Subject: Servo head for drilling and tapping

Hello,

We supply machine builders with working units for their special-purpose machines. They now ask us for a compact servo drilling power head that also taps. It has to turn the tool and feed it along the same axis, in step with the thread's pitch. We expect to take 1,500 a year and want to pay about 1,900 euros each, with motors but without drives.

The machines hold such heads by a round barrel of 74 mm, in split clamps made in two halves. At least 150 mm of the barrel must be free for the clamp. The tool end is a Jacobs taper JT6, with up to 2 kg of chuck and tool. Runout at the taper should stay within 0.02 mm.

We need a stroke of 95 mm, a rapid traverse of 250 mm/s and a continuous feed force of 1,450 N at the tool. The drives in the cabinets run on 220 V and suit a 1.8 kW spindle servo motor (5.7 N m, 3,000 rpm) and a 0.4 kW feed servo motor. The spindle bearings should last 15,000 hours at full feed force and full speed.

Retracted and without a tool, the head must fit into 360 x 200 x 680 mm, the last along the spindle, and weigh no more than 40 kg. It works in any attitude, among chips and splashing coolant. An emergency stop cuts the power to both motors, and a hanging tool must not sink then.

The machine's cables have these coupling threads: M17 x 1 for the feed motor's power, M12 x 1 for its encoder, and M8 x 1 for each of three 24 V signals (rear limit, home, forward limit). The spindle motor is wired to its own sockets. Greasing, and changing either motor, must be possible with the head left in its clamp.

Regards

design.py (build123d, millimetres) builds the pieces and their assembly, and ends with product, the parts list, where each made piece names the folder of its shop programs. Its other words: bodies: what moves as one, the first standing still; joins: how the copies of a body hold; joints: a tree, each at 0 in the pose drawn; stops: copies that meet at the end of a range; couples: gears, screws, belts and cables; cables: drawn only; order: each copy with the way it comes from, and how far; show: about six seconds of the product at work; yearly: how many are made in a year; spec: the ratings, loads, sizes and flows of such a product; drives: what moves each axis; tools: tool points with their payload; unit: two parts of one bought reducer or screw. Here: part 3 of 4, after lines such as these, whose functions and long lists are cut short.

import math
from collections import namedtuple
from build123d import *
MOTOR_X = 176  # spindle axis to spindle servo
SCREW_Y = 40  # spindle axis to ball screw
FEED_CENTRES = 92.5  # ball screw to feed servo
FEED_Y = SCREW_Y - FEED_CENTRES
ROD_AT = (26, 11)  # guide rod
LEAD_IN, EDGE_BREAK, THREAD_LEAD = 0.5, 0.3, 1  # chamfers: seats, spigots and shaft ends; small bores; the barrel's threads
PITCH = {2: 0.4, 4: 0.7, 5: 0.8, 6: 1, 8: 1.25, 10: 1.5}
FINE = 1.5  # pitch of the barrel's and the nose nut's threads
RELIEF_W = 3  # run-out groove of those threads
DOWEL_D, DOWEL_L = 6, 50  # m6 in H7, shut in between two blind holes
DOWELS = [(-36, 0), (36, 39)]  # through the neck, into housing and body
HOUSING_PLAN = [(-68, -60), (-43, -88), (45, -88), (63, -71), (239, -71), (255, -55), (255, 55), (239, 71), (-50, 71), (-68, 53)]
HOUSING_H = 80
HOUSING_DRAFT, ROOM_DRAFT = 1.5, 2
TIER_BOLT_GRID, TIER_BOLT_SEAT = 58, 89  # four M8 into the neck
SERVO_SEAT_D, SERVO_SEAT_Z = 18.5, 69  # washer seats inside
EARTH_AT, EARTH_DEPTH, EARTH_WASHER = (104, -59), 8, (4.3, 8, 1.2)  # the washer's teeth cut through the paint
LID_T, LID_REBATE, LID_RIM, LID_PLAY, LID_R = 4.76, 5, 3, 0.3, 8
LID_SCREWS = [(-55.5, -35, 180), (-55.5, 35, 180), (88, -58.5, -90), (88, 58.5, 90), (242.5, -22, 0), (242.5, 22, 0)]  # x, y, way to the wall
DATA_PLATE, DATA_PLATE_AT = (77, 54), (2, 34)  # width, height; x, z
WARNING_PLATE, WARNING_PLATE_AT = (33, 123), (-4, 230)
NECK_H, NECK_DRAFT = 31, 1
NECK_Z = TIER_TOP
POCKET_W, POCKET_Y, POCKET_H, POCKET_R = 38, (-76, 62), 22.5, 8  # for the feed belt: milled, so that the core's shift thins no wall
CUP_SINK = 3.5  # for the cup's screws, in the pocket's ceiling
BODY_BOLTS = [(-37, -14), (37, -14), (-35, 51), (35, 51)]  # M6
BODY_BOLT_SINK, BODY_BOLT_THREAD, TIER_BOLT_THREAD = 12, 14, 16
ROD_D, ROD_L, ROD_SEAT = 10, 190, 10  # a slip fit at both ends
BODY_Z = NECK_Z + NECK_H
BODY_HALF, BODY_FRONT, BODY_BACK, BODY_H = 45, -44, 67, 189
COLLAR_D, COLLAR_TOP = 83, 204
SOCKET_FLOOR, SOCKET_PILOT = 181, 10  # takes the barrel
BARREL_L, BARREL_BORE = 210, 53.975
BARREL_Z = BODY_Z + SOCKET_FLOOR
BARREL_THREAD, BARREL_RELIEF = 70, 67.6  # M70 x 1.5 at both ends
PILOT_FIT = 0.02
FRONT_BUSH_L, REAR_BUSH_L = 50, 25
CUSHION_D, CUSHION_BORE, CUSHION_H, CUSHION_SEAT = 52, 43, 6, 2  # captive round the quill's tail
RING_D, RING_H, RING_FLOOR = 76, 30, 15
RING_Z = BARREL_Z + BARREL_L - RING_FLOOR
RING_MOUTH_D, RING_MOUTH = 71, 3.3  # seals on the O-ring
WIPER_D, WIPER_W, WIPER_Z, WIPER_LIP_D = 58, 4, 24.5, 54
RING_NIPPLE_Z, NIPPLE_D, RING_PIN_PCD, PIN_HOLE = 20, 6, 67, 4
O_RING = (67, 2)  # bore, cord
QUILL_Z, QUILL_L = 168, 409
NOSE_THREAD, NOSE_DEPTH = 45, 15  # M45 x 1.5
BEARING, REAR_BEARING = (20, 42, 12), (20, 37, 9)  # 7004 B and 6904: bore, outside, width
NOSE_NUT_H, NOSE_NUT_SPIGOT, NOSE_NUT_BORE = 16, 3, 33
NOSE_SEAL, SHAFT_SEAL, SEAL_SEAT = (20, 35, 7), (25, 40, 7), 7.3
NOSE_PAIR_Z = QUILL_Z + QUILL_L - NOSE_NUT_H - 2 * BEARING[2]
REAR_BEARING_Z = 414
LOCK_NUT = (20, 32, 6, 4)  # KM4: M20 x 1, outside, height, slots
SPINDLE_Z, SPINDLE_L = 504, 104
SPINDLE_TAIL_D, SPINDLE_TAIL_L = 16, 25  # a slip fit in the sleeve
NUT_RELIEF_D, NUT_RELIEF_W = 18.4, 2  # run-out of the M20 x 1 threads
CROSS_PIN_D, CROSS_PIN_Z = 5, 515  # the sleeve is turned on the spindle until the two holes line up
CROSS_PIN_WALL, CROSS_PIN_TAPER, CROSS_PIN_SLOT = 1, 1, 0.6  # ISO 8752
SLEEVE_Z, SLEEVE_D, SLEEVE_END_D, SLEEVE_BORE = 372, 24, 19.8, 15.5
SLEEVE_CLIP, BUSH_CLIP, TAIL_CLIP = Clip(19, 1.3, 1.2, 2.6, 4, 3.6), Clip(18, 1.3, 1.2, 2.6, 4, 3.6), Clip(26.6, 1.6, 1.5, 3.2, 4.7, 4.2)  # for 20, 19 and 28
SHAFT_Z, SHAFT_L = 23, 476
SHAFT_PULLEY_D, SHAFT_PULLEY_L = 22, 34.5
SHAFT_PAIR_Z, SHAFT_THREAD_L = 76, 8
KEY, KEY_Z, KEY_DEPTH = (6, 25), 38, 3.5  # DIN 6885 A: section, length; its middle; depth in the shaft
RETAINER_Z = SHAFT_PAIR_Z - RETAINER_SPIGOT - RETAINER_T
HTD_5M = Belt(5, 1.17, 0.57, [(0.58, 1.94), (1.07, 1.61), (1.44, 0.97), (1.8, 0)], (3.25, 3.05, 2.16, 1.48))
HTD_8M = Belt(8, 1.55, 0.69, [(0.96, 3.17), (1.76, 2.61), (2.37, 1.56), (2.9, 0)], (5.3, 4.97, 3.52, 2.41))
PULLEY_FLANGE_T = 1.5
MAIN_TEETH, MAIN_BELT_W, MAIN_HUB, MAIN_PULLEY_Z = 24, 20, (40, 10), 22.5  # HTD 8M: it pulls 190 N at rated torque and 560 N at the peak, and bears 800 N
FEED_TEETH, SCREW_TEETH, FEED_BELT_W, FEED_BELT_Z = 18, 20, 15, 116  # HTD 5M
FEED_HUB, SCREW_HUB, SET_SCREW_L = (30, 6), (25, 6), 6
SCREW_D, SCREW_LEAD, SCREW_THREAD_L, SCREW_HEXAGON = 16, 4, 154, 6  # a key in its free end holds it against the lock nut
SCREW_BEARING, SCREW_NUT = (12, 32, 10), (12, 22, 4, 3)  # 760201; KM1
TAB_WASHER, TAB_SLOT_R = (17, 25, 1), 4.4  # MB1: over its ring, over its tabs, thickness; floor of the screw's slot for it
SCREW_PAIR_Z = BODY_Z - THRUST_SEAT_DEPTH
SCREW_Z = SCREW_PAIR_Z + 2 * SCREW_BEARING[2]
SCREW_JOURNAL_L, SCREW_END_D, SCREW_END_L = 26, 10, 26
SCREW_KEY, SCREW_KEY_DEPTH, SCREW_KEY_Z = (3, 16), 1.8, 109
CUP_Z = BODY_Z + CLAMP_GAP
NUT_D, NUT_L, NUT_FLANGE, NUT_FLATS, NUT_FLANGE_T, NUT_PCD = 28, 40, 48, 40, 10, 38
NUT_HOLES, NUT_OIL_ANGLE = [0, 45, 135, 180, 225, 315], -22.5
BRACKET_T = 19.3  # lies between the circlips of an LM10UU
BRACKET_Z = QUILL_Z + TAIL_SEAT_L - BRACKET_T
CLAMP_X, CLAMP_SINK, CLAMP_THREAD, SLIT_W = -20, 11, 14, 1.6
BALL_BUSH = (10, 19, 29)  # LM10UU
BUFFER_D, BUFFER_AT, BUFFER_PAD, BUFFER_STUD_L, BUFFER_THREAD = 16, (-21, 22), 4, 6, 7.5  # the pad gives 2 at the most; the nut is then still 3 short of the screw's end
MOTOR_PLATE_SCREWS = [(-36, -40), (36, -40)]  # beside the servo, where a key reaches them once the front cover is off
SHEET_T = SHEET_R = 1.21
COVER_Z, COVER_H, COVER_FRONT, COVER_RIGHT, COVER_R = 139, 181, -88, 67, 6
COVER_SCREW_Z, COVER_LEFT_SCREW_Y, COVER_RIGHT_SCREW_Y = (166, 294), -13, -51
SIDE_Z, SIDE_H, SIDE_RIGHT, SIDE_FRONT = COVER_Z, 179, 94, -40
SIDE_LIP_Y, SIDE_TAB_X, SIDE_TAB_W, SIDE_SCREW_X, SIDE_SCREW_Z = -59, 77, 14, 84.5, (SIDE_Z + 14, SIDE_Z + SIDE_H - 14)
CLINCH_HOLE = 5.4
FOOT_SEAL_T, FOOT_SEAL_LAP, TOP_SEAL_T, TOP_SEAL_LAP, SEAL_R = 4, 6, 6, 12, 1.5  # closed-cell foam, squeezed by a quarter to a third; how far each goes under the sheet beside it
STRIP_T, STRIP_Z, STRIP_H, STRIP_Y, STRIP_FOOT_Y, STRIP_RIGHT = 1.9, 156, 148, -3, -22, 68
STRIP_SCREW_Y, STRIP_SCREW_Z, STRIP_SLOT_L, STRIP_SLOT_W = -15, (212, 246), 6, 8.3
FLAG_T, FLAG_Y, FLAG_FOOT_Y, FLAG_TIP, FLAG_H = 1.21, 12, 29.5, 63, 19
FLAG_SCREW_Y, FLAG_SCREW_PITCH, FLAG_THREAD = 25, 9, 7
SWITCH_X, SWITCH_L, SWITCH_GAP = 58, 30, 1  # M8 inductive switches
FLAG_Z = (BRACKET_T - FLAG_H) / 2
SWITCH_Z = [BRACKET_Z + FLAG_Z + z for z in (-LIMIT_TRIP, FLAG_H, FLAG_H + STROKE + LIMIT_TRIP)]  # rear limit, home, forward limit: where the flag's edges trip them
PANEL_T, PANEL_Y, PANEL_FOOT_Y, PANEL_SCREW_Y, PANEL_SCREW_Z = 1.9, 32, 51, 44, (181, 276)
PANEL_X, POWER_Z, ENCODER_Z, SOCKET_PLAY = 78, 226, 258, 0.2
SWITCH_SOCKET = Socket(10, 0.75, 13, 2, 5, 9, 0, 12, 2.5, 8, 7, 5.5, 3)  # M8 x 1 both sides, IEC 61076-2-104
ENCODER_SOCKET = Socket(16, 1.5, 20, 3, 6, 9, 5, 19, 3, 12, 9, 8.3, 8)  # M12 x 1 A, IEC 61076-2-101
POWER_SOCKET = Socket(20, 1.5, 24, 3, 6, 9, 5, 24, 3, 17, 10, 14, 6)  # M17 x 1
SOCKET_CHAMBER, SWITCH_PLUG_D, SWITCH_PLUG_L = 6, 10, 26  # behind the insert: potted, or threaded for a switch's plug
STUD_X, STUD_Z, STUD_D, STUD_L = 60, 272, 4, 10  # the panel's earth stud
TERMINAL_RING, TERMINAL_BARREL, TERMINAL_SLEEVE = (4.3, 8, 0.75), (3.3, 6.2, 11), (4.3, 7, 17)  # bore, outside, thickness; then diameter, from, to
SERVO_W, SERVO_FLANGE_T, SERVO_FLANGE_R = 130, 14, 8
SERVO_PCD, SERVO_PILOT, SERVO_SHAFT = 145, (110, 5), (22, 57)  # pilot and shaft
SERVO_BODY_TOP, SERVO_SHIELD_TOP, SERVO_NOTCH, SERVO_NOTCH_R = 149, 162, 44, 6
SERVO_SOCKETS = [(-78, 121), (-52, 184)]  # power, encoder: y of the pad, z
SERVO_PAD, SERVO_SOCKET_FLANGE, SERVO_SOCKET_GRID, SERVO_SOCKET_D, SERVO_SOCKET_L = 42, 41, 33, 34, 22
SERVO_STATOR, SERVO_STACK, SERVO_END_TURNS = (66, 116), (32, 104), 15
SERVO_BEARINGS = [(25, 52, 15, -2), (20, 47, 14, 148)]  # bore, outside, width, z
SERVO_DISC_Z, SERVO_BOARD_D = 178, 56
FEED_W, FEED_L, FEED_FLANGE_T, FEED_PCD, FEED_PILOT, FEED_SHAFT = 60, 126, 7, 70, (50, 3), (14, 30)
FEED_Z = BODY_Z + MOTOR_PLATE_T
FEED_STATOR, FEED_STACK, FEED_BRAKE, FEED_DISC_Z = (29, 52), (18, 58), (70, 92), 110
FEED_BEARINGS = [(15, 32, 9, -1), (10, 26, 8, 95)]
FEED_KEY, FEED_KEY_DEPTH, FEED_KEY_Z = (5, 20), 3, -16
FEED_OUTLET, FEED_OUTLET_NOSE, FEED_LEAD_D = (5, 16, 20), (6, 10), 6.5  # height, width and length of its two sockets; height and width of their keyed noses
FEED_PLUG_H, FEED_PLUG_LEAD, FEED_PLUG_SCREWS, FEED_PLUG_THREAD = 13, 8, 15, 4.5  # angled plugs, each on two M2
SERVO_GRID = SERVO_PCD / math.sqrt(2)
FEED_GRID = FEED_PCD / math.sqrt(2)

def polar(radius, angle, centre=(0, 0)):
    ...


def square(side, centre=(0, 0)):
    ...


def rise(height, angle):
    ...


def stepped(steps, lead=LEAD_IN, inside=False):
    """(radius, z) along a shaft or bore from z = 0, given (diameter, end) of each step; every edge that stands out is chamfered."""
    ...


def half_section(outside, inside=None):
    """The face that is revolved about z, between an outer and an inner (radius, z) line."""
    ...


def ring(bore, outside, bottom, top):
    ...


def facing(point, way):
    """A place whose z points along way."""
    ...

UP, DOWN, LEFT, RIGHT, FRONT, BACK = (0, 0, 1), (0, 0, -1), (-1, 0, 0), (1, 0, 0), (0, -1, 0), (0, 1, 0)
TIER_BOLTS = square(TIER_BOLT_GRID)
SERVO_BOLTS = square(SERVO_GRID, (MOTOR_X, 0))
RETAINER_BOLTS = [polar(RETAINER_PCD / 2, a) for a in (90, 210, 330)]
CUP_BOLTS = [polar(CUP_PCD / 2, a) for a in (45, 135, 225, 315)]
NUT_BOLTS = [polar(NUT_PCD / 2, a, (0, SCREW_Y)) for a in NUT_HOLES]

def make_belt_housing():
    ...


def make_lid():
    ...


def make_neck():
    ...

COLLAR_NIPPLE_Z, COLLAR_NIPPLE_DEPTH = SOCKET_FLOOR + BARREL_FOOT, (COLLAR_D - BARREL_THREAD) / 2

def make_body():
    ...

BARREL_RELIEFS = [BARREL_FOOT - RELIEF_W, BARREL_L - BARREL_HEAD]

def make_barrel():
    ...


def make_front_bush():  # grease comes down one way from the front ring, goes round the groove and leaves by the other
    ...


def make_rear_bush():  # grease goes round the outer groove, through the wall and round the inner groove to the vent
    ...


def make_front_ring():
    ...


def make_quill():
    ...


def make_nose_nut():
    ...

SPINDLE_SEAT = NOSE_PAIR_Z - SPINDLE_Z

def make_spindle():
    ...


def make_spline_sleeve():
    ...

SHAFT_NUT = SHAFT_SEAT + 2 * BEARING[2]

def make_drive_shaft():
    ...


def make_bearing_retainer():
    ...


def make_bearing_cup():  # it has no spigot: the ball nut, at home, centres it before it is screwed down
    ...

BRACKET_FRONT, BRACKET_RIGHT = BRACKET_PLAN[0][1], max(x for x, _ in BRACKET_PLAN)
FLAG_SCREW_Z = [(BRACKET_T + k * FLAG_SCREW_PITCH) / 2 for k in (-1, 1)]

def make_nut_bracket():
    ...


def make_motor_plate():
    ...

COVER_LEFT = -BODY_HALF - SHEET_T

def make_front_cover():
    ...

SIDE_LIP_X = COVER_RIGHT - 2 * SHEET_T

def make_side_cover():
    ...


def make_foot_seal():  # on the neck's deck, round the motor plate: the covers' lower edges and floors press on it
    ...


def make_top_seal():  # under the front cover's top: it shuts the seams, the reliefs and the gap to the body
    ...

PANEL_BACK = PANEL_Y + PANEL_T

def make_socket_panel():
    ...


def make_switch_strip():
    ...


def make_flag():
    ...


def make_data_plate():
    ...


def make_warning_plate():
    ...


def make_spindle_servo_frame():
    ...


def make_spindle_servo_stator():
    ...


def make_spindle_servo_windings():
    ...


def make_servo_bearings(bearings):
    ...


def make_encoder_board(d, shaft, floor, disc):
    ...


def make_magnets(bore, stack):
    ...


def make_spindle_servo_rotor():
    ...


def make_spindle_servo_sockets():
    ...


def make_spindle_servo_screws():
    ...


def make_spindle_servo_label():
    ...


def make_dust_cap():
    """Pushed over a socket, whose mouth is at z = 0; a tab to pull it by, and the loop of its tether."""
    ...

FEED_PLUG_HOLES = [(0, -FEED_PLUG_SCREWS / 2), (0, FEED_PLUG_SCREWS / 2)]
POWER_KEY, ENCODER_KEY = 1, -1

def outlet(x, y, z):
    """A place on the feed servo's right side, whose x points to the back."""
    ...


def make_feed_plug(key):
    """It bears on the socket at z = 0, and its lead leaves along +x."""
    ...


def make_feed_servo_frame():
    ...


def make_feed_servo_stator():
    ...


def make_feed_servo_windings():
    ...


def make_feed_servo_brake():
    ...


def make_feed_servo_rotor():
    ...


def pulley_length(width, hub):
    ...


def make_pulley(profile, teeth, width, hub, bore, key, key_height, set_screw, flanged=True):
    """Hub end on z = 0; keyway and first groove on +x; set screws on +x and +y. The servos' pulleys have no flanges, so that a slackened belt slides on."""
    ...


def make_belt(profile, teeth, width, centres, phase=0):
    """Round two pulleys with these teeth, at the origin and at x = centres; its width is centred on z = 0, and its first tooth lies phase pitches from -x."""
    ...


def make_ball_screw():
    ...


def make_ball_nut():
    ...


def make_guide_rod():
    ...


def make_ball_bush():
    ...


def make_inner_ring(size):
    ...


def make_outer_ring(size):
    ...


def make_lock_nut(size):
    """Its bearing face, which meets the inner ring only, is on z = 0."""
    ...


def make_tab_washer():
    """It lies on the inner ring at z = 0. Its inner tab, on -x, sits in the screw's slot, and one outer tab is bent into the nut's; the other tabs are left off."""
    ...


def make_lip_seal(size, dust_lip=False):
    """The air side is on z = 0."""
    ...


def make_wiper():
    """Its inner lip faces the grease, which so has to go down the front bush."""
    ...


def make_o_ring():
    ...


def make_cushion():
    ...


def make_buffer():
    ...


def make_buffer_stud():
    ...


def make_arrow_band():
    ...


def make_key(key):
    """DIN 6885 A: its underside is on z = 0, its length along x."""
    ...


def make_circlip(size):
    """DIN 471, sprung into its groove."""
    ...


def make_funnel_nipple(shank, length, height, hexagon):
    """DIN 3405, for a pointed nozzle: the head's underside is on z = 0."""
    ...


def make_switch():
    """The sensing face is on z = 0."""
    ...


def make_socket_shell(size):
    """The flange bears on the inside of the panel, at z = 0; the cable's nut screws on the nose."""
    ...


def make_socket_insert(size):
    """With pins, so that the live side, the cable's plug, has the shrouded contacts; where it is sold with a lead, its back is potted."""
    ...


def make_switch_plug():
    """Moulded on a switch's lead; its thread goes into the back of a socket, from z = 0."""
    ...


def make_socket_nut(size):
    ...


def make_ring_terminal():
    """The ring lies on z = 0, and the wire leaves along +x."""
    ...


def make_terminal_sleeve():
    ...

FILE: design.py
# ================================================================ bought: fasteners
CAP_HEAD = {2: (3.8, 1.5), 4: (7, 3), 5: (8.5, 4), 6: (10, 5), 8: (13, 6), 10: (16, 8)}  # head, key
BUTTON_HEAD = {4: (7.6, 2.2, 2.5), 5: (9.5, 2.75, 3)}  # head, its height, key
COUNTERSUNK = {5: 11.2}


def make_cap_screw(d, length):
    head, key = CAP_HEAD[d]
    with BuildPart() as screw:
        revolve(half_section([(d / 2 - 0.5, -length), (d / 2, 0.5 - length), (d / 2, 0), (head / 2, 0), (head / 2, 0.9 * d), (head / 2 - 0.1 * d, d)]), Axis.Z)
        with BuildSketch(Plane.XY.offset(d)):
            RegularPolygon(key / 2, 6, major_radius=False)
        extrude(amount=-0.55 * d, mode=Mode.SUBTRACT)
    return screw.part


def make_button_screw(d, length):
    head, height, key = BUTTON_HEAD[d]
    crown, rim = (0.205 * head, height), (head / 2, 0.15 * height)
    with BuildPart() as screw:
        with BuildSketch(Plane.XZ):
            with BuildLine():
                Polyline(crown, (0, height), (0, -length), (d / 2 - 0.5, -length), (d / 2, 0.5 - length), (d / 2, 0), (head / 2, 0), rim)
                RadiusArc(rim, crown, -d)
            make_face()
        revolve(axis=Axis.Z)
        with BuildSketch(Plane.XY.offset(height)):
            RegularPolygon(key / 2, 6, major_radius=False)
        extrude(amount=-0.35 * d, mode=Mode.SUBTRACT)
    return screw.part


def make_countersunk_screw(d, length):
    head = COUNTERSUNK[d]
    with BuildPart() as screw:
        revolve(half_section([(d / 2 - 0.5, -length), (d / 2, 0.5 - length), (d / 2, (d - head) / 2), (head / 2, 0)]), Axis.Z)
        with BuildSketch():
            RegularPolygon(3 / 2, 6, major_radius=False)
        extrude(amount=-2.2, mode=Mode.SUBTRACT)
    return screw.part


def make_set_screw(d, length):
    with BuildPart() as screw:
        revolve(half_section([(d / 2 - 0.6, -length), (d / 2, 0.6 - length), (d / 2, 0)]), Axis.Z)
        with BuildSketch():
            RegularPolygon(d / 4, 6, major_radius=False)
        extrude(amount=-0.45 * d, mode=Mode.SUBTRACT)
    return screw.part


def make_hex_nut(thread, flats, height):
    with BuildPart() as nut:
        with BuildSketch():
            RegularPolygon(flats / 2, 6, major_radius=False)
            Circle(thread / 2, mode=Mode.SUBTRACT)
        extrude(amount=height)
    return nut.part


def make_clinch_nut():
    with BuildPart() as nut:
        add(ring(4, 7.9, 0, 2))
        add(ring(4, CLINCH_HOLE, -0.9, 0))
    return nut.part


def make_lock_hex_nut():
    """M4, with its nylon collar."""
    with BuildPart() as nut:
        add(make_hex_nut(4, 7, 3.2))
        add(ring(4, 6.4, 3.2, 5))
    return nut.part


def make_clinch_stud():
    """Its head is flush with the sheet's far face, at z = 0."""
    with BuildPart() as stud:
        add(ring(0, STUD_D, 0, STUD_L))
        chamfer(stud.edges().sort_by(Axis.Z)[-1], LEAD_IN)
    return stud.part


def make_spring_pin():
    """As its hole squeezes it: it runs down from z = 0, and its slot faces -y, in line with the load."""
    with BuildPart() as pin:
        with Locations((0, 0, -SLEEVE_D / 2)):
            Cylinder(CROSS_PIN_D / 2, SLEEVE_D)
            chamfer(pin.edges().filter_by(GeomType.CIRCLE), CROSS_PIN_TAPER, 0.5 * CROSS_PIN_WALL)
            Cylinder(CROSS_PIN_D / 2 - CROSS_PIN_WALL, SLEEVE_D, mode=Mode.SUBTRACT)
        with Locations((0, -CROSS_PIN_D / 2, -SLEEVE_D / 2)):
            Box(CROSS_PIN_SLOT, CROSS_PIN_D, SLEEVE_D, mode=Mode.SUBTRACT)
    return pin.part


def make_washer(bore, outside, thickness):
    return ring(bore, outside, 0, thickness)


def make_pin(d, length):
    with BuildPart() as pin:
        revolve(half_section(stepped([(d, length)], d / 10)), Axis.Z)
    return pin.part


# ================================================================ assembly
SERVO = Location((MOTOR_X, 0, HOUSING_H))
FEED_SERVO = Location((0, FEED_Y, FEED_Z))
MAIN_KEY_H, FEED_KEY_H, SCREW_KEY_H = KEY[0] - KEY_DEPTH, FEED_KEY[0] - FEED_KEY_DEPTH, SCREW_KEY[0] - SCREW_KEY_DEPTH  # above the shaft
FEED_TO_BELT = pulley_length(FEED_BELT_W, FEED_HUB) - PULLEY_FLANGE_T - 1 - FEED_BELT_W / 2  # from a hub's end to the belt's middle
MAIN_TO_BELT = pulley_length(MAIN_BELT_W, MAIN_HUB) - PULLEY_FLANGE_T - 1 - MAIN_BELT_W / 2
SHAFT_PULLEY, MOTOR_PULLEY = Location((0, 0, MAIN_PULLEY_Z)), Location((MOTOR_X, 0, MAIN_PULLEY_Z))
FEED_PULLEY = Location((0, FEED_Y, FEED_BELT_Z + FEED_TO_BELT), (180, 0, 0))
SCREW_TURN = Location((0, SCREW_Y, 0), (0, 0, 180 / SCREW_TEETH))  # half a tooth, to mesh with the belt
SCREW_PULLEY = SCREW_TURN * Location((0, 0, FEED_BELT_Z - FEED_TO_BELT))
BUSH_Z = BRACKET_Z - (BALL_BUSH[2] - BRACKET_T) / 2
FEED_PLUGS = [outlet(FEED_W / 2 + FEED_OUTLET[0], FEED_Y, z) for z in (POWER_Z, ENCODER_Z)]
SWITCH_FACE = FLAG_Y - SWITCH_GAP
WASHER_4, WASHER_5, WASHER_10 = (4.3, 9, 0.8), (5.3, 10, 1), (10.5, 18, 1.6)
TERMINAL_Y = PANEL_Y - WASHER_4[2]
TERMINAL = Location(Plane(origin=(STUD_X, TERMINAL_Y, STUD_Z), x_dir=DOWN, z_dir=FRONT))


def set_screws(pulley, hub, bore, key_height):
    """One bears on the key, the other on the shaft."""
    return [pulley * facing((bore / 2 + key_height + SET_SCREW_L, 0, hub[1] / 2), RIGHT), pulley * facing((0, (bore - PILOT_FIT) / 2 + SET_SCREW_L, hub[1] / 2), BACK)]


if __name__ == "__main__":
    outer_7004, inner_7004 = make_outer_ring(BEARING), make_inner_ring(BEARING)
    outer_760201, inner_760201 = make_outer_ring(SCREW_BEARING), make_inner_ring(SCREW_BEARING)
    lock_nut, key, dust_cap = make_lock_nut(LOCK_NUT), make_key(KEY), make_dust_cap()
    bush_clip, dowel, switch, switch_nut = make_circlip(BUSH_CLIP), make_pin(DOWEL_D, DOWEL_L), make_switch(), make_hex_nut(8, 13, 4)
    m4x6, m4x8, m5x20_button = (make_button_screw(*size) for size in ((4, 6), (4, 8), (5, 20)))
    m2x16, m4x16, m5x12, m5x16, m5x20, m6x30, m8x30, m10x25 = (make_cap_screw(*size) for size in ((2, 16), (4, 16), (5, 12), (5, 16), (5, 20), (6, 30), (8, 30), (10, 25)))
    drive_in_nipple, screw_in_nipple = make_funnel_nipple(NIPPLE_D + 0.04, 4, 1.5, False), make_funnel_nipple(6, 6, 3, True)
    switch_plug = make_switch_plug()
    lid_screw, clinch_nut, set_m6, set_m4 = make_countersunk_screw(5, 16), make_clinch_nut(), make_set_screw(6, SET_SCREW_L), make_set_screw(4, SET_SCREW_L)
    washer_5, washer_10 = make_washer(*WASHER_5), make_washer(*WASHER_10)
    small_shell, small_insert, small_nut = make_socket_shell(SWITCH_SOCKET), make_socket_insert(SWITCH_SOCKET), make_socket_nut(SWITCH_SOCKET)
    nose_pair = [Location((0, 0, NOSE_PAIR_Z + k * BEARING[2])) for k in range(2)]
    shaft_pair = [Location((0, 0, SHAFT_PAIR_Z + k * BEARING[2])) for k in range(2)]
    screw_pair = [Location((0, SCREW_Y, SCREW_PAIR_Z + k * SCREW_BEARING[2])) for k in range(2)]
    data_plate_at = (DATA_PLATE_AT[0], HOUSING_PLAN[1][1] + rise(DATA_PLATE_AT[1], HOUSING_DRAFT), DATA_PLATE_AT[1])
    assembly = Compound(children=[
        Location() * make_belt_housing(),  # Belt housing-1
        Location((0, 0, LID_REBATE - LID_T)) * make_lid(),  # Lid-1
        *[facing((x, y, LID_REBATE - LID_T), DOWN) * lid_screw for x, y, _ in LID_SCREWS],  # Lid screw
        Location(data_plate_at, (90 - HOUSING_DRAFT, 0, 0)) * make_data_plate(),  # Data plate-1
        Location((*EARTH_AT, HOUSING_H)) * make_washer(*EARTH_WASHER),  # Earth washer-1
        Location((*EARTH_AT, HOUSING_H + EARTH_WASHER[2])) * m4x8,  # Earth screw-1
        Location((0, 0, NECK_Z)) * make_neck(),  # Neck-1
        *[Location((x, y, NECK_Z + (NECK_H - DOWEL_L) / 2)) * dowel for x, y in DOWELS],  # Dowel
        *[facing((x, y, TIER_BOLT_SEAT), DOWN) * m8x30 for x, y in TIER_BOLTS],  # Housing screw
        Location((0, 0, BODY_Z)) * make_body(),  # Body-1
        *[facing((x, y, NECK_Z + BODY_BOLT_SINK), DOWN) * m6x30 for x, y in BODY_BOLTS],  # Body screw
        Location((0, 0, BARREL_Z)) * make_barrel(),  # Barrel-1
        Location((0, 0, BARREL_Z)) * make_rear_bush(),  # Rear bush-1
        Location((0, 0, BARREL_Z + BARREL_L - FRONT_BUSH_L)) * make_front_bush(),  # Front bush-1
        Location((0, 0, BARREL_Z + REAR_BUSH_L - CUSHION_SEAT)) * make_cushion(),  # Rear cushion-1
        Location((0, 0, BARREL_Z + BARREL_RELIEFS[1] + O_RING[1] / 2)) * make_o_ring(),  # Barrel O-ring-1
        Location((0, 0, RING_Z)) * make_front_ring(),  # Front ring-1
        Location((0, 0, RING_Z)) * make_arrow_band(),  # Arrow band-1
        Location((0, 0, RING_Z + WIPER_Z)) * make_wiper(),  # Wiper-1
        facing((0, RING_D / 2, RING_Z + RING_NIPPLE_Z), BACK) * drive_in_nipple,  # Ring nipple-1
        facing((0, COLLAR_D / 2, BODY_Z + COLLAR_NIPPLE_Z), BACK) * drive_in_nipple,  # Collar nipple-1
        Location((0, 0, QUILL_Z)) * make_quill(),  # Quill-1
        Location((0, 0, QUILL_Z + QUILL_L - NOSE_NUT_H)) * make_nose_nut(),  # Nose nut-1
        facing((0, 0, QUILL_Z + QUILL_L - SEAL_SEAT + NOSE_SEAL[2]), DOWN) * make_lip_seal(NOSE_SEAL, dust_lip=True),  # Nose seal-1
        *[place * outer_7004 for place in nose_pair + shaft_pair],  # Angular bearing outer ring
        *[place * inner_7004 for place in nose_pair + shaft_pair],  # Angular bearing inner ring
        Location((0, 0, REAR_BEARING_Z)) * make_outer_ring(REAR_BEARING),  # Rear bearing outer ring-1
        Location((0, 0, REAR_BEARING_Z)) * make_inner_ring(REAR_BEARING),  # Rear bearing inner ring-1
        Location((0, 0, REAR_BEARING_Z - SLEEVE_CLIP.t)) * make_circlip(SLEEVE_CLIP),  # Sleeve circlip-1
        Location((0, 0, SPINDLE_Z)) * make_spindle(),  # Spindle-1
        facing((0, 0, NOSE_PAIR_Z), DOWN) * lock_nut,  # Lock nut-1
        Location((0, 0, SLEEVE_Z)) * make_spline_sleeve(),  # Spline sleeve-1
        Location((SLEEVE_D / 2, 0, CROSS_PIN_Z), (0, 90, 0)) * make_spring_pin(),  # Cross pin-1
        Location((0, 0, SHAFT_Z)) * make_drive_shaft(),  # Drive shaft-1
        Location((0, 0, SHAFT_Z + SHAFT_NUT)) * lock_nut,  # Lock nut-2
        Location((0, 0, RETAINER_Z)) * make_bearing_retainer(),  # Bearing retainer-1
        Location((0, 0, RETAINER_Z + SEAL_SEAT - SHAFT_SEAL[2])) * make_lip_seal(SHAFT_SEAL),  # Shaft seal-1
        *[facing((x, y, RETAINER_Z), DOWN) * m5x20 for x, y in RETAINER_BOLTS],  # Retainer screw
        SHAFT_PULLEY * make_pulley(HTD_8M, MAIN_TEETH, MAIN_BELT_W, MAIN_HUB, SHAFT_PULLEY_D, KEY, MAIN_KEY_H, 6),  # Shaft pulley-1
        *[Location((x + SHAFT_PULLEY_D / 2 - KEY_DEPTH, 0, KEY_Z), (0, 90, 0)) * key for x in (0, MOTOR_X)],  # Pulley key
        *[place * set_m6 for place in set_screws(SHAFT_PULLEY, MAIN_HUB, SHAFT_PULLEY_D, MAIN_KEY_H)],  # Shaft pulley screw
        facing((0, 0, SHAFT_Z), DOWN) * screw_in_nipple,  # Shaft nipple-1
        Location((0, 0, MAIN_PULLEY_Z + MAIN_TO_BELT)) * make_belt(HTD_8M, (MAIN_TEETH, MAIN_TEETH), MAIN_BELT_W, MOTOR_X),  # Spindle belt-1
        MOTOR_PULLEY * make_pulley(HTD_8M, MAIN_TEETH, MAIN_BELT_W, MAIN_HUB, SERVO_SHAFT[0], KEY, MAIN_KEY_H, 6, flanged=False),  # Motor pulley-1
        *[place * set_m6 for place in set_screws(MOTOR_PULLEY, MAIN_HUB, SERVO_SHAFT[0], MAIN_KEY_H)],  # Motor pulley screw
        SERVO * make_spindle_servo_frame(),  # Spindle servo frame-1
        SERVO * make_spindle_servo_stator(),  # Spindle servo stator-1
        SERVO * make_spindle_servo_windings(),  # Spindle servo windings-1
        SERVO * make_servo_bearings(SERVO_BEARINGS),  # Spindle servo bearings-1
        SERVO * make_encoder_board(SERVO_BOARD_D, 8, SERVO_SHIELD_TOP + 2, SERVO_DISC_Z),  # Spindle servo encoder board-1
        SERVO * make_spindle_servo_sockets(),  # Spindle servo sockets-1
        SERVO * make_spindle_servo_screws(),  # Spindle servo screw heads-1
        SERVO * make_spindle_servo_label(),  # Spindle servo label-1
        SERVO * make_spindle_servo_rotor(),  # Spindle servo rotor-1
        SERVO * make_magnets(SERVO_STATOR[0], SERVO_STACK),  # Spindle servo magnets-1
        *[SERVO * Location((0, y - SERVO_SOCKET_L, z), (90, 0, -6)) * dust_cap for y, z in SERVO_SOCKETS],  # Dust cap
        *[facing((x, y, SERVO_SEAT_Z), DOWN) * washer_10 for x, y in SERVO_BOLTS],  # Servo washer
        *[facing((x, y, SERVO_SEAT_Z - WASHER_10[2]), DOWN) * m10x25 for x, y in SERVO_BOLTS],  # Servo screw
        Location((0, 0, BRACKET_Z)) * make_nut_bracket(),  # Nut bracket-1
        Location((0, 0, BRACKET_Z - TAIL_CLIP.t)) * make_circlip(TAIL_CLIP),  # Quill circlip-1

        facing((CLAMP_X, BRACKET_FRONT + CLAMP_SINK, BRACKET_Z + BRACKET_T / 2), FRONT) * make_cap_screw(6, 20),  # Clamp screw-1
        Location((*BUFFER_AT, BRACKET_Z + BRACKET_T)) * make_buffer(),  # Front cushion-1
        Location((*BUFFER_AT, BRACKET_Z + BRACKET_T)) * make_buffer_stud(),  # Front cushion stud-1
        Location((*ROD_AT, BODY_Z - ROD_SEAT)) * make_guide_rod(),  # Guide rod-1
        Location((*ROD_AT, BUSH_Z)) * make_ball_bush(),  # Ball bush-1
        *[Location((*ROD_AT, z), (0, 0, 20)) * bush_clip for z in (BRACKET_Z - BUSH_CLIP.t, BRACKET_Z + BRACKET_T)],  # Bush circlip
        SCREW_TURN * Location((0, 0, SCREW_Z)) * make_ball_screw(),  # Ball screw-1
        Location((0, SCREW_Y, BRACKET_Z)) * make_ball_nut(),  # Ball nut-1
        *[facing((x, y, BRACKET_Z - NUT_FLANGE_T), DOWN) * m5x20_button for x, y in NUT_BOLTS],  # Ball nut screw
        facing((*polar(NUT_FLANGE / 2, NUT_OIL_ANGLE, (0, SCREW_Y)), BRACKET_Z - NUT_FLANGE_T / 2), (*polar(1, NUT_OIL_ANGLE), 0)) * screw_in_nipple,  # Nut nipple-1
        *[place * outer_760201 for place in screw_pair],  # Screw bearing outer ring
        *[place * inner_760201 for place in screw_pair],  # Screw bearing inner ring
        SCREW_TURN * Location((0, 0, SCREW_PAIR_Z), (180, 0, 0)) * make_tab_washer(),  # Screw tab washer-1
        SCREW_TURN * Location((0, 0, SCREW_PAIR_Z - TAB_WASHER[2]), (180, 0, 0)) * make_lock_nut(SCREW_NUT),  # Screw lock nut-1
        Location((0, SCREW_Y, CUP_Z)) * make_bearing_cup(),  # Bearing cup-1
        *[facing((x, y + SCREW_Y, NECK_Z + POCKET_H + CUP_SINK), DOWN) * m4x16 for x, y in CUP_BOLTS],  # Cup screw
        SCREW_PULLEY * make_pulley(HTD_5M, SCREW_TEETH, FEED_BELT_W, SCREW_HUB, SCREW_END_D, SCREW_KEY, SCREW_KEY_H, 4),  # Screw pulley-1
        SCREW_TURN * Location((SCREW_END_D / 2 - SCREW_KEY_DEPTH, 0, SCREW_KEY_Z), (0, 90, 0)) * make_key(SCREW_KEY),  # Screw key-1
        FEED_PULLEY * make_pulley(HTD_5M, FEED_TEETH, FEED_BELT_W, FEED_HUB, FEED_SHAFT[0], FEED_KEY, FEED_KEY_H, 4, flanged=False),  # Feed pulley-1
        FEED_SERVO * Location((FEED_SHAFT[0] / 2 - FEED_KEY_DEPTH, 0, FEED_KEY_Z), (0, 90, 0)) * make_key(FEED_KEY),  # Feed key-1
        *[place * set_m4 for place in set_screws(SCREW_PULLEY, SCREW_HUB, SCREW_END_D, SCREW_KEY_H) + set_screws(FEED_PULLEY, FEED_HUB, FEED_SHAFT[0], FEED_KEY_H)],  # Feed pulley screw
        Location((0, SCREW_Y, FEED_BELT_Z), (0, 0, -90)) * make_belt(HTD_5M, (SCREW_TEETH, FEED_TEETH), FEED_BELT_W, FEED_CENTRES, 0.5),  # Feed belt-1
        Location((0, FEED_Y, BODY_Z)) * make_motor_plate(),  # Motor plate-1
        *[Location((x, y, FEED_Z)) * washer_5 for x, y in MOTOR_PLATE_SCREWS],  # Plate washer
        *[Location((x, y, FEED_Z + WASHER_5[2])) * m5x16 for x, y in MOTOR_PLATE_SCREWS],  # Plate screw
        FEED_SERVO * make_feed_servo_frame(),  # Feed servo frame-1
        FEED_SERVO * make_feed_servo_stator(),  # Feed servo stator-1
        FEED_SERVO * make_feed_servo_windings(),  # Feed servo windings-1
        FEED_SERVO * make_servo_bearings(FEED_BEARINGS),  # Feed servo bearings-1
        FEED_SERVO * make_feed_servo_brake(),  # Feed servo brake-1
        FEED_SERVO * make_encoder_board(44, 8, FEED_DISC_Z - 5, FEED_DISC_Z),  # Feed servo encoder board-1
        FEED_SERVO * make_feed_servo_rotor(),  # Feed servo rotor-1
        FEED_SERVO * make_magnets(FEED_STATOR[0], FEED_STACK),  # Feed servo magnets-1
        *[Location((x, y, FEED_Z + FEED_FLANGE_T)) * m5x12 for x, y in square(FEED_GRID, (0, FEED_Y))],  # Feed servo screw
        FEED_PLUGS[0] * make_feed_plug(POWER_KEY),  # Feed power plug-1
        FEED_PLUGS[1] * make_feed_plug(ENCODER_KEY),  # Feed encoder plug-1
        *[place * Location((x, y, FEED_PLUG_H)) * m2x16 for place in FEED_PLUGS for x, y in FEED_PLUG_HOLES],  # Feed plug screw
        Location((0, 0, BODY_Z)) * make_foot_seal(),  # Foot seal-1
        Location((0, 0, BRACKET_Z + FLAG_Z)) * make_flag(),  # Flag-1
        *[facing((BRACKET_RIGHT + FLAG_T, FLAG_SCREW_Y, BRACKET_Z + z), RIGHT) * m4x6 for z in FLAG_SCREW_Z],  # Flag screw
        Location((0, 0, STRIP_Z)) * make_switch_strip(),  # Switch strip-1
        *[facing((BODY_HALF + STRIP_T, STRIP_SCREW_Y, z), RIGHT) * m4x8 for z in STRIP_SCREW_Z],  # Strip screw
        *[facing((SWITCH_X, SWITCH_FACE, z), BACK) * switch for z in SWITCH_Z],  # Proximity switch
        *[facing((SWITCH_X, y, z), way) * switch_nut for y, way in ((STRIP_Y, BACK), (STRIP_Y - STRIP_T, FRONT)) for z in SWITCH_Z],  # Switch nut
        Location((0, 0, SIDE_Z)) * make_side_cover(),  # Side cover-1
        *[facing((SIDE_SCREW_X, PANEL_BACK, z), BACK) * m4x6 for z in SIDE_SCREW_Z],  # Side cover screw
        *[facing((SIDE_LIP_X, COVER_RIGHT_SCREW_Y, z), LEFT) * clinch_nut for z in COVER_SCREW_Z],  # Clinch nut
        *[facing((SIDE_SCREW_X, PANEL_Y - SHEET_T, z), FRONT) * clinch_nut for z in SIDE_SCREW_Z],  # Clinch nut
        Location((0, 0, SIDE_Z)) * make_socket_panel(),  # Socket panel-1
        *[facing((BODY_HALF + PANEL_T, PANEL_SCREW_Y, z), RIGHT) * m4x8 for z in PANEL_SCREW_Z],  # Panel screw
        facing((STUD_X, PANEL_BACK, STUD_Z), FRONT) * make_clinch_stud(),  # Earth stud-1
        facing((STUD_X, PANEL_Y, STUD_Z), FRONT) * make_washer(*WASHER_4),  # Stud washer-1
        TERMINAL * make_ring_terminal(),  # Earth terminal-1
        TERMINAL * make_terminal_sleeve(),  # Earth terminal sleeve-1
        facing((STUD_X, TERMINAL_Y - TERMINAL_RING[2], STUD_Z), FRONT) * make_lock_hex_nut(),  # Stud nut-1
        facing((PANEL_X, PANEL_Y, POWER_Z), BACK) * make_socket_shell(POWER_SOCKET),  # Power socket shell-1
        facing((PANEL_X, PANEL_Y, POWER_Z), BACK) * make_socket_insert(POWER_SOCKET),  # Power socket insert-1
        facing((PANEL_X, PANEL_BACK, POWER_Z), BACK) * make_socket_nut(POWER_SOCKET),  # Power socket nut-1
        facing((PANEL_X, PANEL_Y, ENCODER_Z), BACK) * make_socket_shell(ENCODER_SOCKET),  # Encoder socket shell-1
        facing((PANEL_X, PANEL_Y, ENCODER_Z), BACK) * make_socket_insert(ENCODER_SOCKET),  # Encoder socket insert-1
        facing((PANEL_X, PANEL_BACK, ENCODER_Z), BACK) * make_socket_nut(ENCODER_SOCKET),  # Encoder socket nut-1
        *[facing((PANEL_X, PANEL_Y, z), BACK) * small_shell for z in SWITCH_Z],  # Switch socket shell
        *[facing((PANEL_X, PANEL_Y, z), BACK) * small_insert for z in SWITCH_Z],  # Switch socket insert
        *[facing((PANEL_X, PANEL_BACK, z), BACK) * small_nut for z in SWITCH_Z],  # Switch socket nut
        *[facing((PANEL_X, PANEL_Y - SWITCH_SOCKET.tail, z), BACK) * switch_plug for z in SWITCH_Z],  # Switch plug
        Location((0, 0, COVER_Z)) * make_front_cover(),  # Front cover-1
        Location((0, 0, COVER_Z + COVER_H - SHEET_T - TOP_SEAL_T)) * make_top_seal(),  # Top seal-1
        *[facing((COVER_LEFT, COVER_LEFT_SCREW_Y, z), LEFT) * m4x8 for z in COVER_SCREW_Z],  # Front cover screw
        *[facing((COVER_RIGHT, COVER_RIGHT_SCREW_Y, z), RIGHT) * m4x6 for z in COVER_SCREW_Z],  # Lip screw
        Location((WARNING_PLATE_AT[0], COVER_FRONT, WARNING_PLATE_AT[1]), (90, 0, 0)) * make_warning_plate(),  # Warning plate-1
    ])


# ================================================================ product
def made(folder, material, finish, *threads):
    return {"folder": folder, "material": material, "finish": finish, **({"threads": list(threads)} if threads else {})}


def bought(name, material, finish, grams, *threads, **more):
    return {"bought": name, "material": material, "finish": finish, "grams": grams, **({"threads": list(threads)} if threads else {}), **more}


def thread(male, d, pitch, start, end):
    """Along z, or between two points."""
    start, end = [p if isinstance(p, tuple) else (0, 0, p) for p in (start, end)]
    return {"male": male, "d": d, "pitch": pitch, "from": start, "to": end}


def hub_threads(d, hub, bore, key_height):
    return [thread(False, d, PITCH[d], (bore / 2 + key_height + 0.2, 0, hub[1] / 2), (hub[0] / 2, 0, hub[1] / 2)), thread(False, d, PITCH[d], (0, bore / 2, hub[1] / 2), (0, hub[0] / 2, hub[1] / 2))]


def socket_pieces(piece, name, size, grams):
    threads = [thread(True, size.thread, size.pitch, 0, size.neck), thread(True, size.coupling, 1, size.neck, size.neck + size.nose)]
    threads += [] if size.boot else [thread(False, size.coupling, 1, -size.tail, SOCKET_CHAMBER - size.tail)]
    return {f"{piece} shell": bought(name, "brass, nickel plated", "nickel", grams, *threads),
            f"{piece} insert": bought(name, "PA6 with brass contacts", "black plastic", grams / 4),
            f"{piece} nut": bought(name, "brass, nickel plated", "nickel", grams / 6, thread(False, size.thread, size.pitch, 0, size.nut_t))}


def copies(name, *numbers):
    return [f"{name}-{n}" for n in numbers or [1]]


def several(name, count):
    return copies(name, *range(1, count + 1))


def rings(name, *numbers):
    return copies(f"{name} outer ring", *numbers) + copies(f"{name} inner ring", *numbers)


def put(names, way=None, travel=30, **more):
    names = names if isinstance(names, list) else [names if names[0] == "@" or names[-1].isdigit() else f"{names}-1"]
    return {"put": names, **({"from": way, "travel": travel} if way else {}), **more}


def group(name, *steps):
    return {"group": name, "steps": list(steps)}


def socket_steps(piece, *numbers):
    return [step for n in numbers or [1] for step in (put([f"{piece} shell-{n}", f"{piece} insert-{n}"], FRONT, 20), put(f"{piece} nut-{n}", BACK))]


def servo_lead(z, socket):
    """From a plug on the feed servo, between the body and the side cover's lip, into the potted back of a socket."""
    bend, start, end = 20, (FEED_W / 2 + FEED_OUTLET[0] + FEED_PLUG_LEAD, FEED_Y + FEED_OUTLET[1] / 2), PANEL_Y - socket.tail - socket.boot
    along, across = bend * math.sin(math.radians(45)), bend * (1 - math.cos(math.radians(45)))
    first = (start[0] + across, start[1] + along)
    second = (PANEL_X - across, first[1] + PANEL_X - across - first[0])
    way = [(start, BACK), (first, (1, 1, 0)), (second, (1, 1, 0)), ((PANEL_X, second[1] + along), BACK), ((PANEL_X, end), BACK)]
    return {"d": FEED_LEAD_D, "finish": "black rubber", "through": [["frame", [*p, z], d] for p, d in way]}


def inner_lead(d, start, end, z):
    """Inside the spindle servo, from the back of a socket."""
    return {"d": d, "finish": "red rubber", "through": [["frame", [MOTOR_X, y, HOUSING_H + z], BACK] for y in (start, end)]}


def switch_lead(z):
    """Out of a switch, round the strip and back to its plug; the loop lets the switch slide in its slot."""
    start, bend = SWITCH_FACE - SWITCH_L, (PANEL_X - SWITCH_X) / 2
    way = [((SWITCH_X, start), FRONT), ((SWITCH_X, start - 4), FRONT), ((SWITCH_X + bend, start - 4 - bend), RIGHT), ((PANEL_X, start - 4), BACK), ((PANEL_X, PANEL_Y - SWITCH_SOCKET.tail - SWITCH_PLUG_L), BACK)]
    return {"d": 3, "finish": "grey rubber", "through": [["frame", [*p, z], d] for p, d in way]}


def earth_lead():
    """From the power socket's earth pin, out of its potting, to the panel's stud."""
    start, boot = TERMINAL_Y - TERMINAL_BARREL[0] / 2, PANEL_Y - POWER_SOCKET.tail - POWER_SOCKET.boot / 2
    side = PANEL_X - POWER_SOCKET.coupling / 2
    way = [((STUD_X, start, STUD_Z - TERMINAL_BARREL[2]), DOWN), ((STUD_X, start, STUD_Z - TERMINAL_SLEEVE[2] - 2), DOWN), ((STUD_X, boot, POWER_Z + side - STUD_X), DOWN), ((side, boot, POWER_Z), RIGHT)]
    return {"d": 2.4, "finish": "#7fb022 rubber", "through": [["frame", p, d] for p, d in way]}


GREY, BLACK = "#c3c8c8 paint", "#18181a paint"
SPINDLE_SERVO = "AC servo motor, 130 frame, 1.8 kW, 220 V, 3000 rpm, 5.7 N m, with 2500-line encoder, flange ordered with M10 tapped holes"
FEED_SERVO_NAME = "AC servo motor, 60 frame, 0.4 kW, 220 V, 1.27 N m, 3000 rpm rated and 5000 at most, with 24 V brake, 17-bit encoder and two sockets"
BALL_SCREW = f"ball screw and nut {SCREW_D} x {SCREW_LEAD}, C7, preloaded, thread {SCREW_THREAD_L} long, ends machined to order, 9.5 kN"
ANGULAR = "angular contact ball bearing 7004 B P5, 40 degrees, sealed, 20 x 42 x 12, 13.4 kN, matched back to back with a light preload"
RADIAL = "deep groove ball bearing 6904, sealed, 20 x 37 x 9"
THRUST = "angular contact thrust ball bearing 760201 P4, 60 degrees, sealed, 12 x 32 x 10, 11.6 kN axial, matched back to back"
SERVO_PARTS = [f"Spindle servo {part}-1" for part in ("frame", "stator", "windings", "bearings", "encoder board", "sockets", "screw heads", "label", "rotor", "magnets")]
FEED_PARTS = [f"Feed servo {part}-1" for part in ("frame", "stator", "windings", "bearings", "brake", "encoder board", "rotor", "magnets")]
BUFFER, RING_TERMINAL = "steel stop pin 16 x 18 with a 4 mm polyurethane pad, 90 Shore A, and an M4 stud", "crimp ring terminal M4, red, 0.5-1.5 mm2"
NIPPLE_WAY = (*polar(1, NUT_OIL_ANGLE), 0)
SCREW_X, SCREW_SIDE = (*polar(1, 180 / SCREW_TEETH), 0), (*polar(1, 90 + 180 / SCREW_TEETH), 0)
FEED_TORQUE, FEED_TORQUE_LIMIT, FEED_SPEED = 1.27, 2.5, 250  # rated N m; the drive's limit, in times that; mm a second, at 4170 rpm
BELT_YIELD, SCREW_YIELD, SCREW_DRAG, SLIDE_DRAG = 0.97, 0.9, 0.08, 185  # N m in the preloaded nut and bearings; N in bushes, spline and wiper
THRUST_N, PEAK_THRUST_N = [int((torque * SCREW_TEETH / FEED_TEETH * BELT_YIELD - SCREW_DRAG) * 2 * math.pi * SCREW_YIELD / (SCREW_LEAD / 1000) - SLIDE_DRAG)
                           for torque in (FEED_TORQUE, FEED_TORQUE * FEED_TORQUE_LIMIT)]  # what is left at the tool
DRILLING_N = 1450

product = {
    "name": "Servo drilling and tapping power head",
    "yearly": 1500,
    "pieces": {
        "Belt housing": made("belt_housing", "aluminium A356", GREY),
        "Lid": made("lid", "mild steel S235", GREY),
        "Neck": made("neck", "cast iron", GREY),
        "Body": made("body", "cast iron", GREY, thread(False, BARREL_THREAD, FINE, SOCKET_FLOOR + RELIEF_W, COLLAR_TOP - SOCKET_PILOT)),
        "Barrel": made("barrel", "steel C45", "chrome", thread(True, BARREL_THREAD, FINE, 0, BARREL_RELIEFS[0]), thread(True, BARREL_THREAD, FINE, BARREL_RELIEFS[1] + RELIEF_W, BARREL_L)),
        "Front bush": made("front_bush", "phosphor bronze", "bronze"),
        "Rear bush": made("rear_bush", "phosphor bronze", "bronze"),
        "Front ring": made("front_ring", "steel C45", "#7d4636 paint", thread(False, BARREL_THREAD, FINE, RING_MOUTH, RING_FLOOR - RELIEF_W)),
        "Quill": made("quill", "alloy steel 42CrMo4", "chrome", thread(False, NOSE_THREAD, FINE, QUILL_L - NOSE_DEPTH + RELIEF_W, QUILL_L)),
        "Nose nut": made("nose_nut", "steel C45", "blackened steel", thread(True, NOSE_THREAD, FINE, NOSE_NUT_SPIGOT, NOSE_NUT_H)),
        "Spindle": made("spindle", "case-hardening steel 16MnCr5", "ground steel", thread(True, LOCK_NUT[0], 1, SPINDLE_TAIL_L, SPINDLE_SEAT - NUT_RELIEF_W / 2)),
        "Spline sleeve": made("spline_sleeve", "alloy steel 42CrMo4", "ground steel"),
        "Drive shaft": made("drive_shaft", "alloy steel 42CrMo4", "ground steel", thread(True, LOCK_NUT[0], 1, SHAFT_NUT + NUT_RELIEF_W / 2, SHAFT_NUT + SHAFT_THREAD_L)),
        "Bearing retainer": made("bearing_retainer", "steel C45", "blackened steel"),
        "Bearing cup": made("bearing_cup", "steel C45", "blackened steel"),
        "Nut bracket": made("nut_bracket", "steel C45", "blackened steel"),
        "Motor plate": made("motor_plate", "mild steel S235", "blackened steel"),
        "Front cover": made("front_cover", "steel DC01", BLACK),
        "Side cover": made("side_cover", "steel DC01", "#2a2322 paint"),
        "Foot seal": made("foot_seal", "foam", "#c3c8c8 rubber"),
        "Top seal": made("top_seal", "foam", "black rubber"),
        "Socket panel": made("socket_panel", "steel DC01", "zinc steel"),
        "Switch strip": made("switch_strip", "steel DC01", "zinc steel"),
        "Flag": made("flag", "steel DC01", "zinc steel"),
        "Data plate": made("data_plate", "aluminium 5052-H32", BLACK),
        "Warning plate": made("warning_plate", "aluminium 5052-H32", "aluminium"),
        "Spindle servo frame": bought(SPINDLE_SERVO, "aluminium", BLACK, 2300, *[thread(False, 10, PITCH[10], (x, y, 0), (x, y, SERVO_FLANGE_T)) for x, y in square(SERVO_GRID)]),
        "Spindle servo stator": bought(SPINDLE_SERVO, "electrical steel", "grey steel", 2900),
        "Spindle servo windings": bought(SPINDLE_SERVO, "copper", "copper", 1100),
        "Spindle servo bearings": bought(SPINDLE_SERVO, "bearing steel", "ground steel", 230),
        "Spindle servo encoder board": bought(SPINDLE_SERVO, "FR4", "green plastic", 20),
        "Spindle servo sockets": bought(SPINDLE_SERVO, "zinc", BLACK, 120),
        "Spindle servo screw heads": bought(SPINDLE_SERVO, "steel", "zinc steel", 6),
        "Spindle servo label": bought(SPINDLE_SERVO, "PET", "white plastic", 1),
        "Spindle servo rotor": bought(SPINDLE_SERVO, "steel", "bright steel", 2050),
        "Spindle servo magnets": bought(SPINDLE_SERVO, "neodymium magnet", "nickel", 250),
        "Dust cap": bought("dust cap for a 28 mm servo socket, with tether", "rubber", "#3a3a3c rubber", 8),
        "Feed servo frame": bought(FEED_SERVO_NAME, "aluminium", BLACK, 400, *[thread(False, 2, PITCH[2], *[(FEED_W / 2 + FEED_OUTLET[0] - depth, 0, z - FEED_Z + v) for depth in (0, FEED_PLUG_THREAD)])
                                                                               for z in (POWER_Z, ENCODER_Z) for _, v in FEED_PLUG_HOLES]),
        "Feed servo stator": bought(FEED_SERVO_NAME, "electrical steel", "grey steel", 330),
        "Feed servo windings": bought(FEED_SERVO_NAME, "copper", "copper", 160),
        "Feed servo bearings": bought(FEED_SERVO_NAME, "bearing steel", "ground steel", 50),
        "Feed servo brake": bought(FEED_SERVO_NAME, "steel", "zinc steel", 300),
        "Feed servo encoder board": bought(FEED_SERVO_NAME, "FR4", "green plastic", 10),
        "Feed servo rotor": bought(FEED_SERVO_NAME, "steel", "bright steel", 280),
        "Feed servo magnets": bought(FEED_SERVO_NAME, "neodymium magnet", "nickel", 50),
        "Feed power plug": bought("angled, keyed power and brake plug for a 60 frame servo, 6 contacts, moulded on its lead, 250 V, 10 A", "PA6", "black plastic", 6),
        "Feed encoder plug": bought("angled, keyed encoder plug for a 60 frame servo, 7 contacts, moulded on its lead, 30 V, 1 A", "PA6", "black plastic", 6),
        "Ball screw": bought(BALL_SCREW, "bearing steel", "bright steel", 270, thread(True, SCREW_NUT[0], 1, -SCREW_JOURNAL_L, SCREW_PAIR_Z - SCREW_Z)),
        "Ball nut": bought(BALL_SCREW, "bearing steel", "grey steel", 190, thread(False, 6, 1, *[(*polar(r, NUT_OIL_ANGLE), -NUT_FLANGE_T / 2) for r in (NUT_FLANGE / 2 - 7, NUT_FLANGE / 2)])),
        "Guide rod": bought("hardened and ground shaft 10 h6 x 190, 60 HRC", "hardened shaft steel", "chrome", 117),
        "Ball bush": bought("linear ball bush 10 x 19 x 29, standard, 372 N", "bearing steel", "ground steel", 30),
        "Angular bearing outer ring": bought(ANGULAR, "bearing steel", "ground steel", 45),
        "Angular bearing inner ring": bought(ANGULAR, "bearing steel", "ground steel", 21),
        "Rear bearing outer ring": bought(RADIAL, "bearing steel", "ground steel", 24),
        "Rear bearing inner ring": bought(RADIAL, "bearing steel", "ground steel", 12),
        "Screw bearing outer ring": bought(THRUST, "bearing steel", "ground steel", 29),
        "Screw bearing inner ring": bought(THRUST, "bearing steel", "ground steel", 11),
        "Lock nut": bought("bearing lock nut KM4, M20 x 1", "steel C45", "blackened steel", 19, thread(False, LOCK_NUT[0], 1, 0, LOCK_NUT[2])),
        "Screw lock nut": bought("bearing lock nut KM1, M12 x 1", "steel C45", "blackened steel", 7, thread(False, SCREW_NUT[0], 1, 0, SCREW_NUT[2])),
        "Screw tab washer": bought("tab washer MB1, 12 x 25 x 1", "steel DC01", "bright steel", 1.2),
        "Nose seal": bought("rotary shaft seal 20 x 35 x 7, type AS, nbr", "rubber", "black rubber", 10),
        "Shaft seal": bought("rotary shaft seal 25 x 40 x 7, type A, nbr", "rubber", "black rubber", 12),
        "Wiper": bought("double-lip rod wiper 50 x 58 x 4, polyurethane", "TPU", "black rubber", 3),
        "Barrel O-ring": {"bought": f"ORING {O_RING[0]}x{O_RING[1]}"},
        "Rear cushion": bought("polyurethane buffer ring 43 x 52 x 6, 90 Shore A", "TPU", "#d89a2b rubber", 5),
        "Front cushion": bought(BUFFER, "TPU", "#d89a2b rubber", 1),
        "Front cushion stud": bought(BUFFER, "zinc steel", "zinc steel", 22.7, thread(True, 4, PITCH[4], -BUFFER_STUD_L, 0)),
        "Arrow band": bought("self-adhesive vinyl tape, 10 wide", "PVC", "black plastic", 1, flexible=True),
        "Shaft pulley": bought("timing pulley HTD 8M, 24 teeth, 20 mm belt, bore 22, keyway, tapped hub", "steel C45", "blackened steel", 500, *hub_threads(6, MAIN_HUB, SHAFT_PULLEY_D, MAIN_KEY_H)),
        "Motor pulley": bought("timing pulley HTD 8M, 24 teeth, 20 mm belt, bore 22, keyway, tapped hub, no flanges", "steel C45", "blackened steel", 480, *hub_threads(6, MAIN_HUB, SERVO_SHAFT[0], MAIN_KEY_H)),
        "Screw pulley": bought("timing pulley HTD 5M, 20 teeth, 15 mm belt, bore 10, keyway", "aluminium 6061", "aluminium", 40, *hub_threads(4, SCREW_HUB, SCREW_END_D, SCREW_KEY_H)),
        "Feed pulley": bought("timing pulley HTD 5M, 18 teeth, 15 mm belt, bore 14, keyway, no flanges", "aluminium 6061", "aluminium", 28, *hub_threads(4, FEED_HUB, FEED_SHAFT[0], FEED_KEY_H)),
        "Spindle belt": bought("timing belt round-tooth 8 mm, 20 wide, endless, 544 long, 68 teeth, 800 N", "rubber", "black rubber", 60, flexible=True),
        "Feed belt": bought("timing belt round-tooth 5 mm, 15 wide, endless, 280 long, 56 teeth", "rubber", "black rubber", 15, flexible=True),
        "Pulley key": bought("parallel key DIN6885 A 6 x 6 x 25, steel C45", "steel C45", "bright steel", 6.7),
        "Feed key": bought("parallel key DIN6885 A 5 x 5 x 20, steel C45", "steel C45", "bright steel", 3.7),
        "Screw key": bought("parallel key DIN6885 A 3 x 3 x 16, steel C45", "steel C45", "bright steel", 1.1),
        "Sleeve circlip": bought("shaft circlip DIN 471 20 x 1.2, groove 19 x 1.3", "spring steel", "blackened spring steel", 1.3, flexible=True),
        "Bush circlip": bought("shaft circlip DIN 471 19 x 1.2, groove 18 x 1.3", "spring steel", "blackened spring steel", 1.2, flexible=True),
        "Quill circlip": bought("shaft circlip DIN 471 28 x 1.5, groove 26.6 x 1.6, 10 kN", "spring steel", "blackened spring steel", 2.7, flexible=True),
        "Ring nipple": bought("drive-in funnel grease nipple DIN 3405, ribbed shank 6", "zinc steel", "zinc steel", 1.2),
        "Collar nipple": bought("drive-in funnel grease nipple DIN 3405, straight, ribbed shank 6", "zinc steel", "zinc steel", 1.2),
        "Shaft nipple": bought("funnel grease nipple DIN 3405 A, straight, M6", "zinc steel", "zinc steel", 2, thread(True, 6, PITCH[6], -6, 0)),
        "Nut nipple": bought("funnel grease nipple DIN 3405 A, M6", "zinc steel", "zinc steel", 2, thread(True, 6, PITCH[6], -6, 0)),
        "Proximity switch": bought("inductive proximity switch M8 x 1 x 30, 2 mm, PNP, 24 V 0.2 A, 3-core lead", "brass, nickel plated", "nickel", 12, thread(True, 8, 1, -SWITCH_L, 0)),
        **socket_pieces("Power socket", "circular power connector M17 x 1, keyed, 6 pins, male, panel, rear mount, potted on its leads, 250 V, 10 A", POWER_SOCKET, 22),
        **socket_pieces("Encoder socket", "circular connector M12 A, 8 pins, male, panel, rear mount, potted on its lead, 30 V, 2 A", ENCODER_SOCKET, 17),
        **socket_pieces("Switch socket", "circular connector M8 A, 3 pins, panel feed-through, male outside and female inside, 60 V, 3 A", SWITCH_SOCKET, 5),
        "Switch plug": bought("straight plug M8 A, 3 pins, male, moulded on the switch's lead, 60 V, 3 A", "TPU with a brass nut", "black plastic", 4, thread(True, SWITCH_SOCKET.coupling, 1, 0, SOCKET_CHAMBER - 0.5)),
        "Earth terminal": bought(RING_TERMINAL, "copper, tinned", "tin", 0.56),
        "Earth terminal sleeve": bought(RING_TERMINAL, "PVC", "red plastic", 0.08),
        "Earth washer": bought("serrated lock washer DIN 6798 A, M4", "zinc steel", "zinc steel", 0.15),
        "Dowel": {"bought": f"ISO2338 {DOWEL_D}x{DOWEL_L}"},
        "Cross pin": bought(f"slotted spring pin ISO 8752 {CROSS_PIN_D} x {SLEEVE_D}, heavy duty, 17.54 kN", "spring steel", "oiled spring steel", 2.193),
        "Lid screw": {"bought": "ISO10642 M5x16"},
        "Earth screw": {"bought": "ISO7380 M4x8", "finish": "zinc steel"},
        "Earth stud": {"bought": f"STUD M{STUD_D}x{STUD_L}"},
        "Stud washer": {"bought": "ISO7089 M4"},
        "Stud nut": {"bought": "ISO10511 M4"},
        "Housing screw": {"bought": "ISO4762 M8x30"},
        "Body screw": {"bought": "ISO4762 M6x30"},
        "Retainer screw": {"bought": "ISO4762 M5x20"},
        "Shaft pulley screw": {"bought": "ISO4026 M6x6"},
        "Servo screw": {"bought": "ISO4762 M10x25", "finish": "blackened steel"},
        "Servo washer": bought("small washer ISO7092 M10, 18 x 1.6", "zinc steel", "zinc steel", 2.1),
        "Motor pulley screw": {"bought": "ISO4026 M6x6"},
        "Feed pulley screw": {"bought": "ISO4026 M4x6"},
        "Clamp screw": {"bought": "ISO4762 M6x20"},
        "Ball nut screw": {"bought": "ISO7380 M5x20"},
        "Cup screw": {"bought": "ISO4762 M4x16"},
        "Feed plug screw": {"bought": "ISO4762 M2x16"},
        "Plate screw": {"bought": "ISO4762 M5x16"},
        "Plate washer": {"bought": "ISO7089 M5"},
        "Feed servo screw": {"bought": "ISO4762 M5x12"},
        "Flag screw": {"bought": "ISO7380 M4x6"},
        "Strip screw": {"bought": "ISO7380 M4x8"},
        "Panel screw": {"bought": "ISO7380 M4x8", "finish": "zinc steel"},
        "Side cover screw": {"bought": "ISO7380 M4x6", "finish": "zinc steel"},
        "Lip screw": {"bought": "ISO7380 M4x6", "finish": "blackened steel"},
        "Front cover screw": {"bought": "ISO7380 M4x8", "finish": "blackened steel"},
        "Switch nut": {"bought": "ISO4035 M8x1"},
        "Clinch nut": {"bought": "CLINCH M4"},
    },
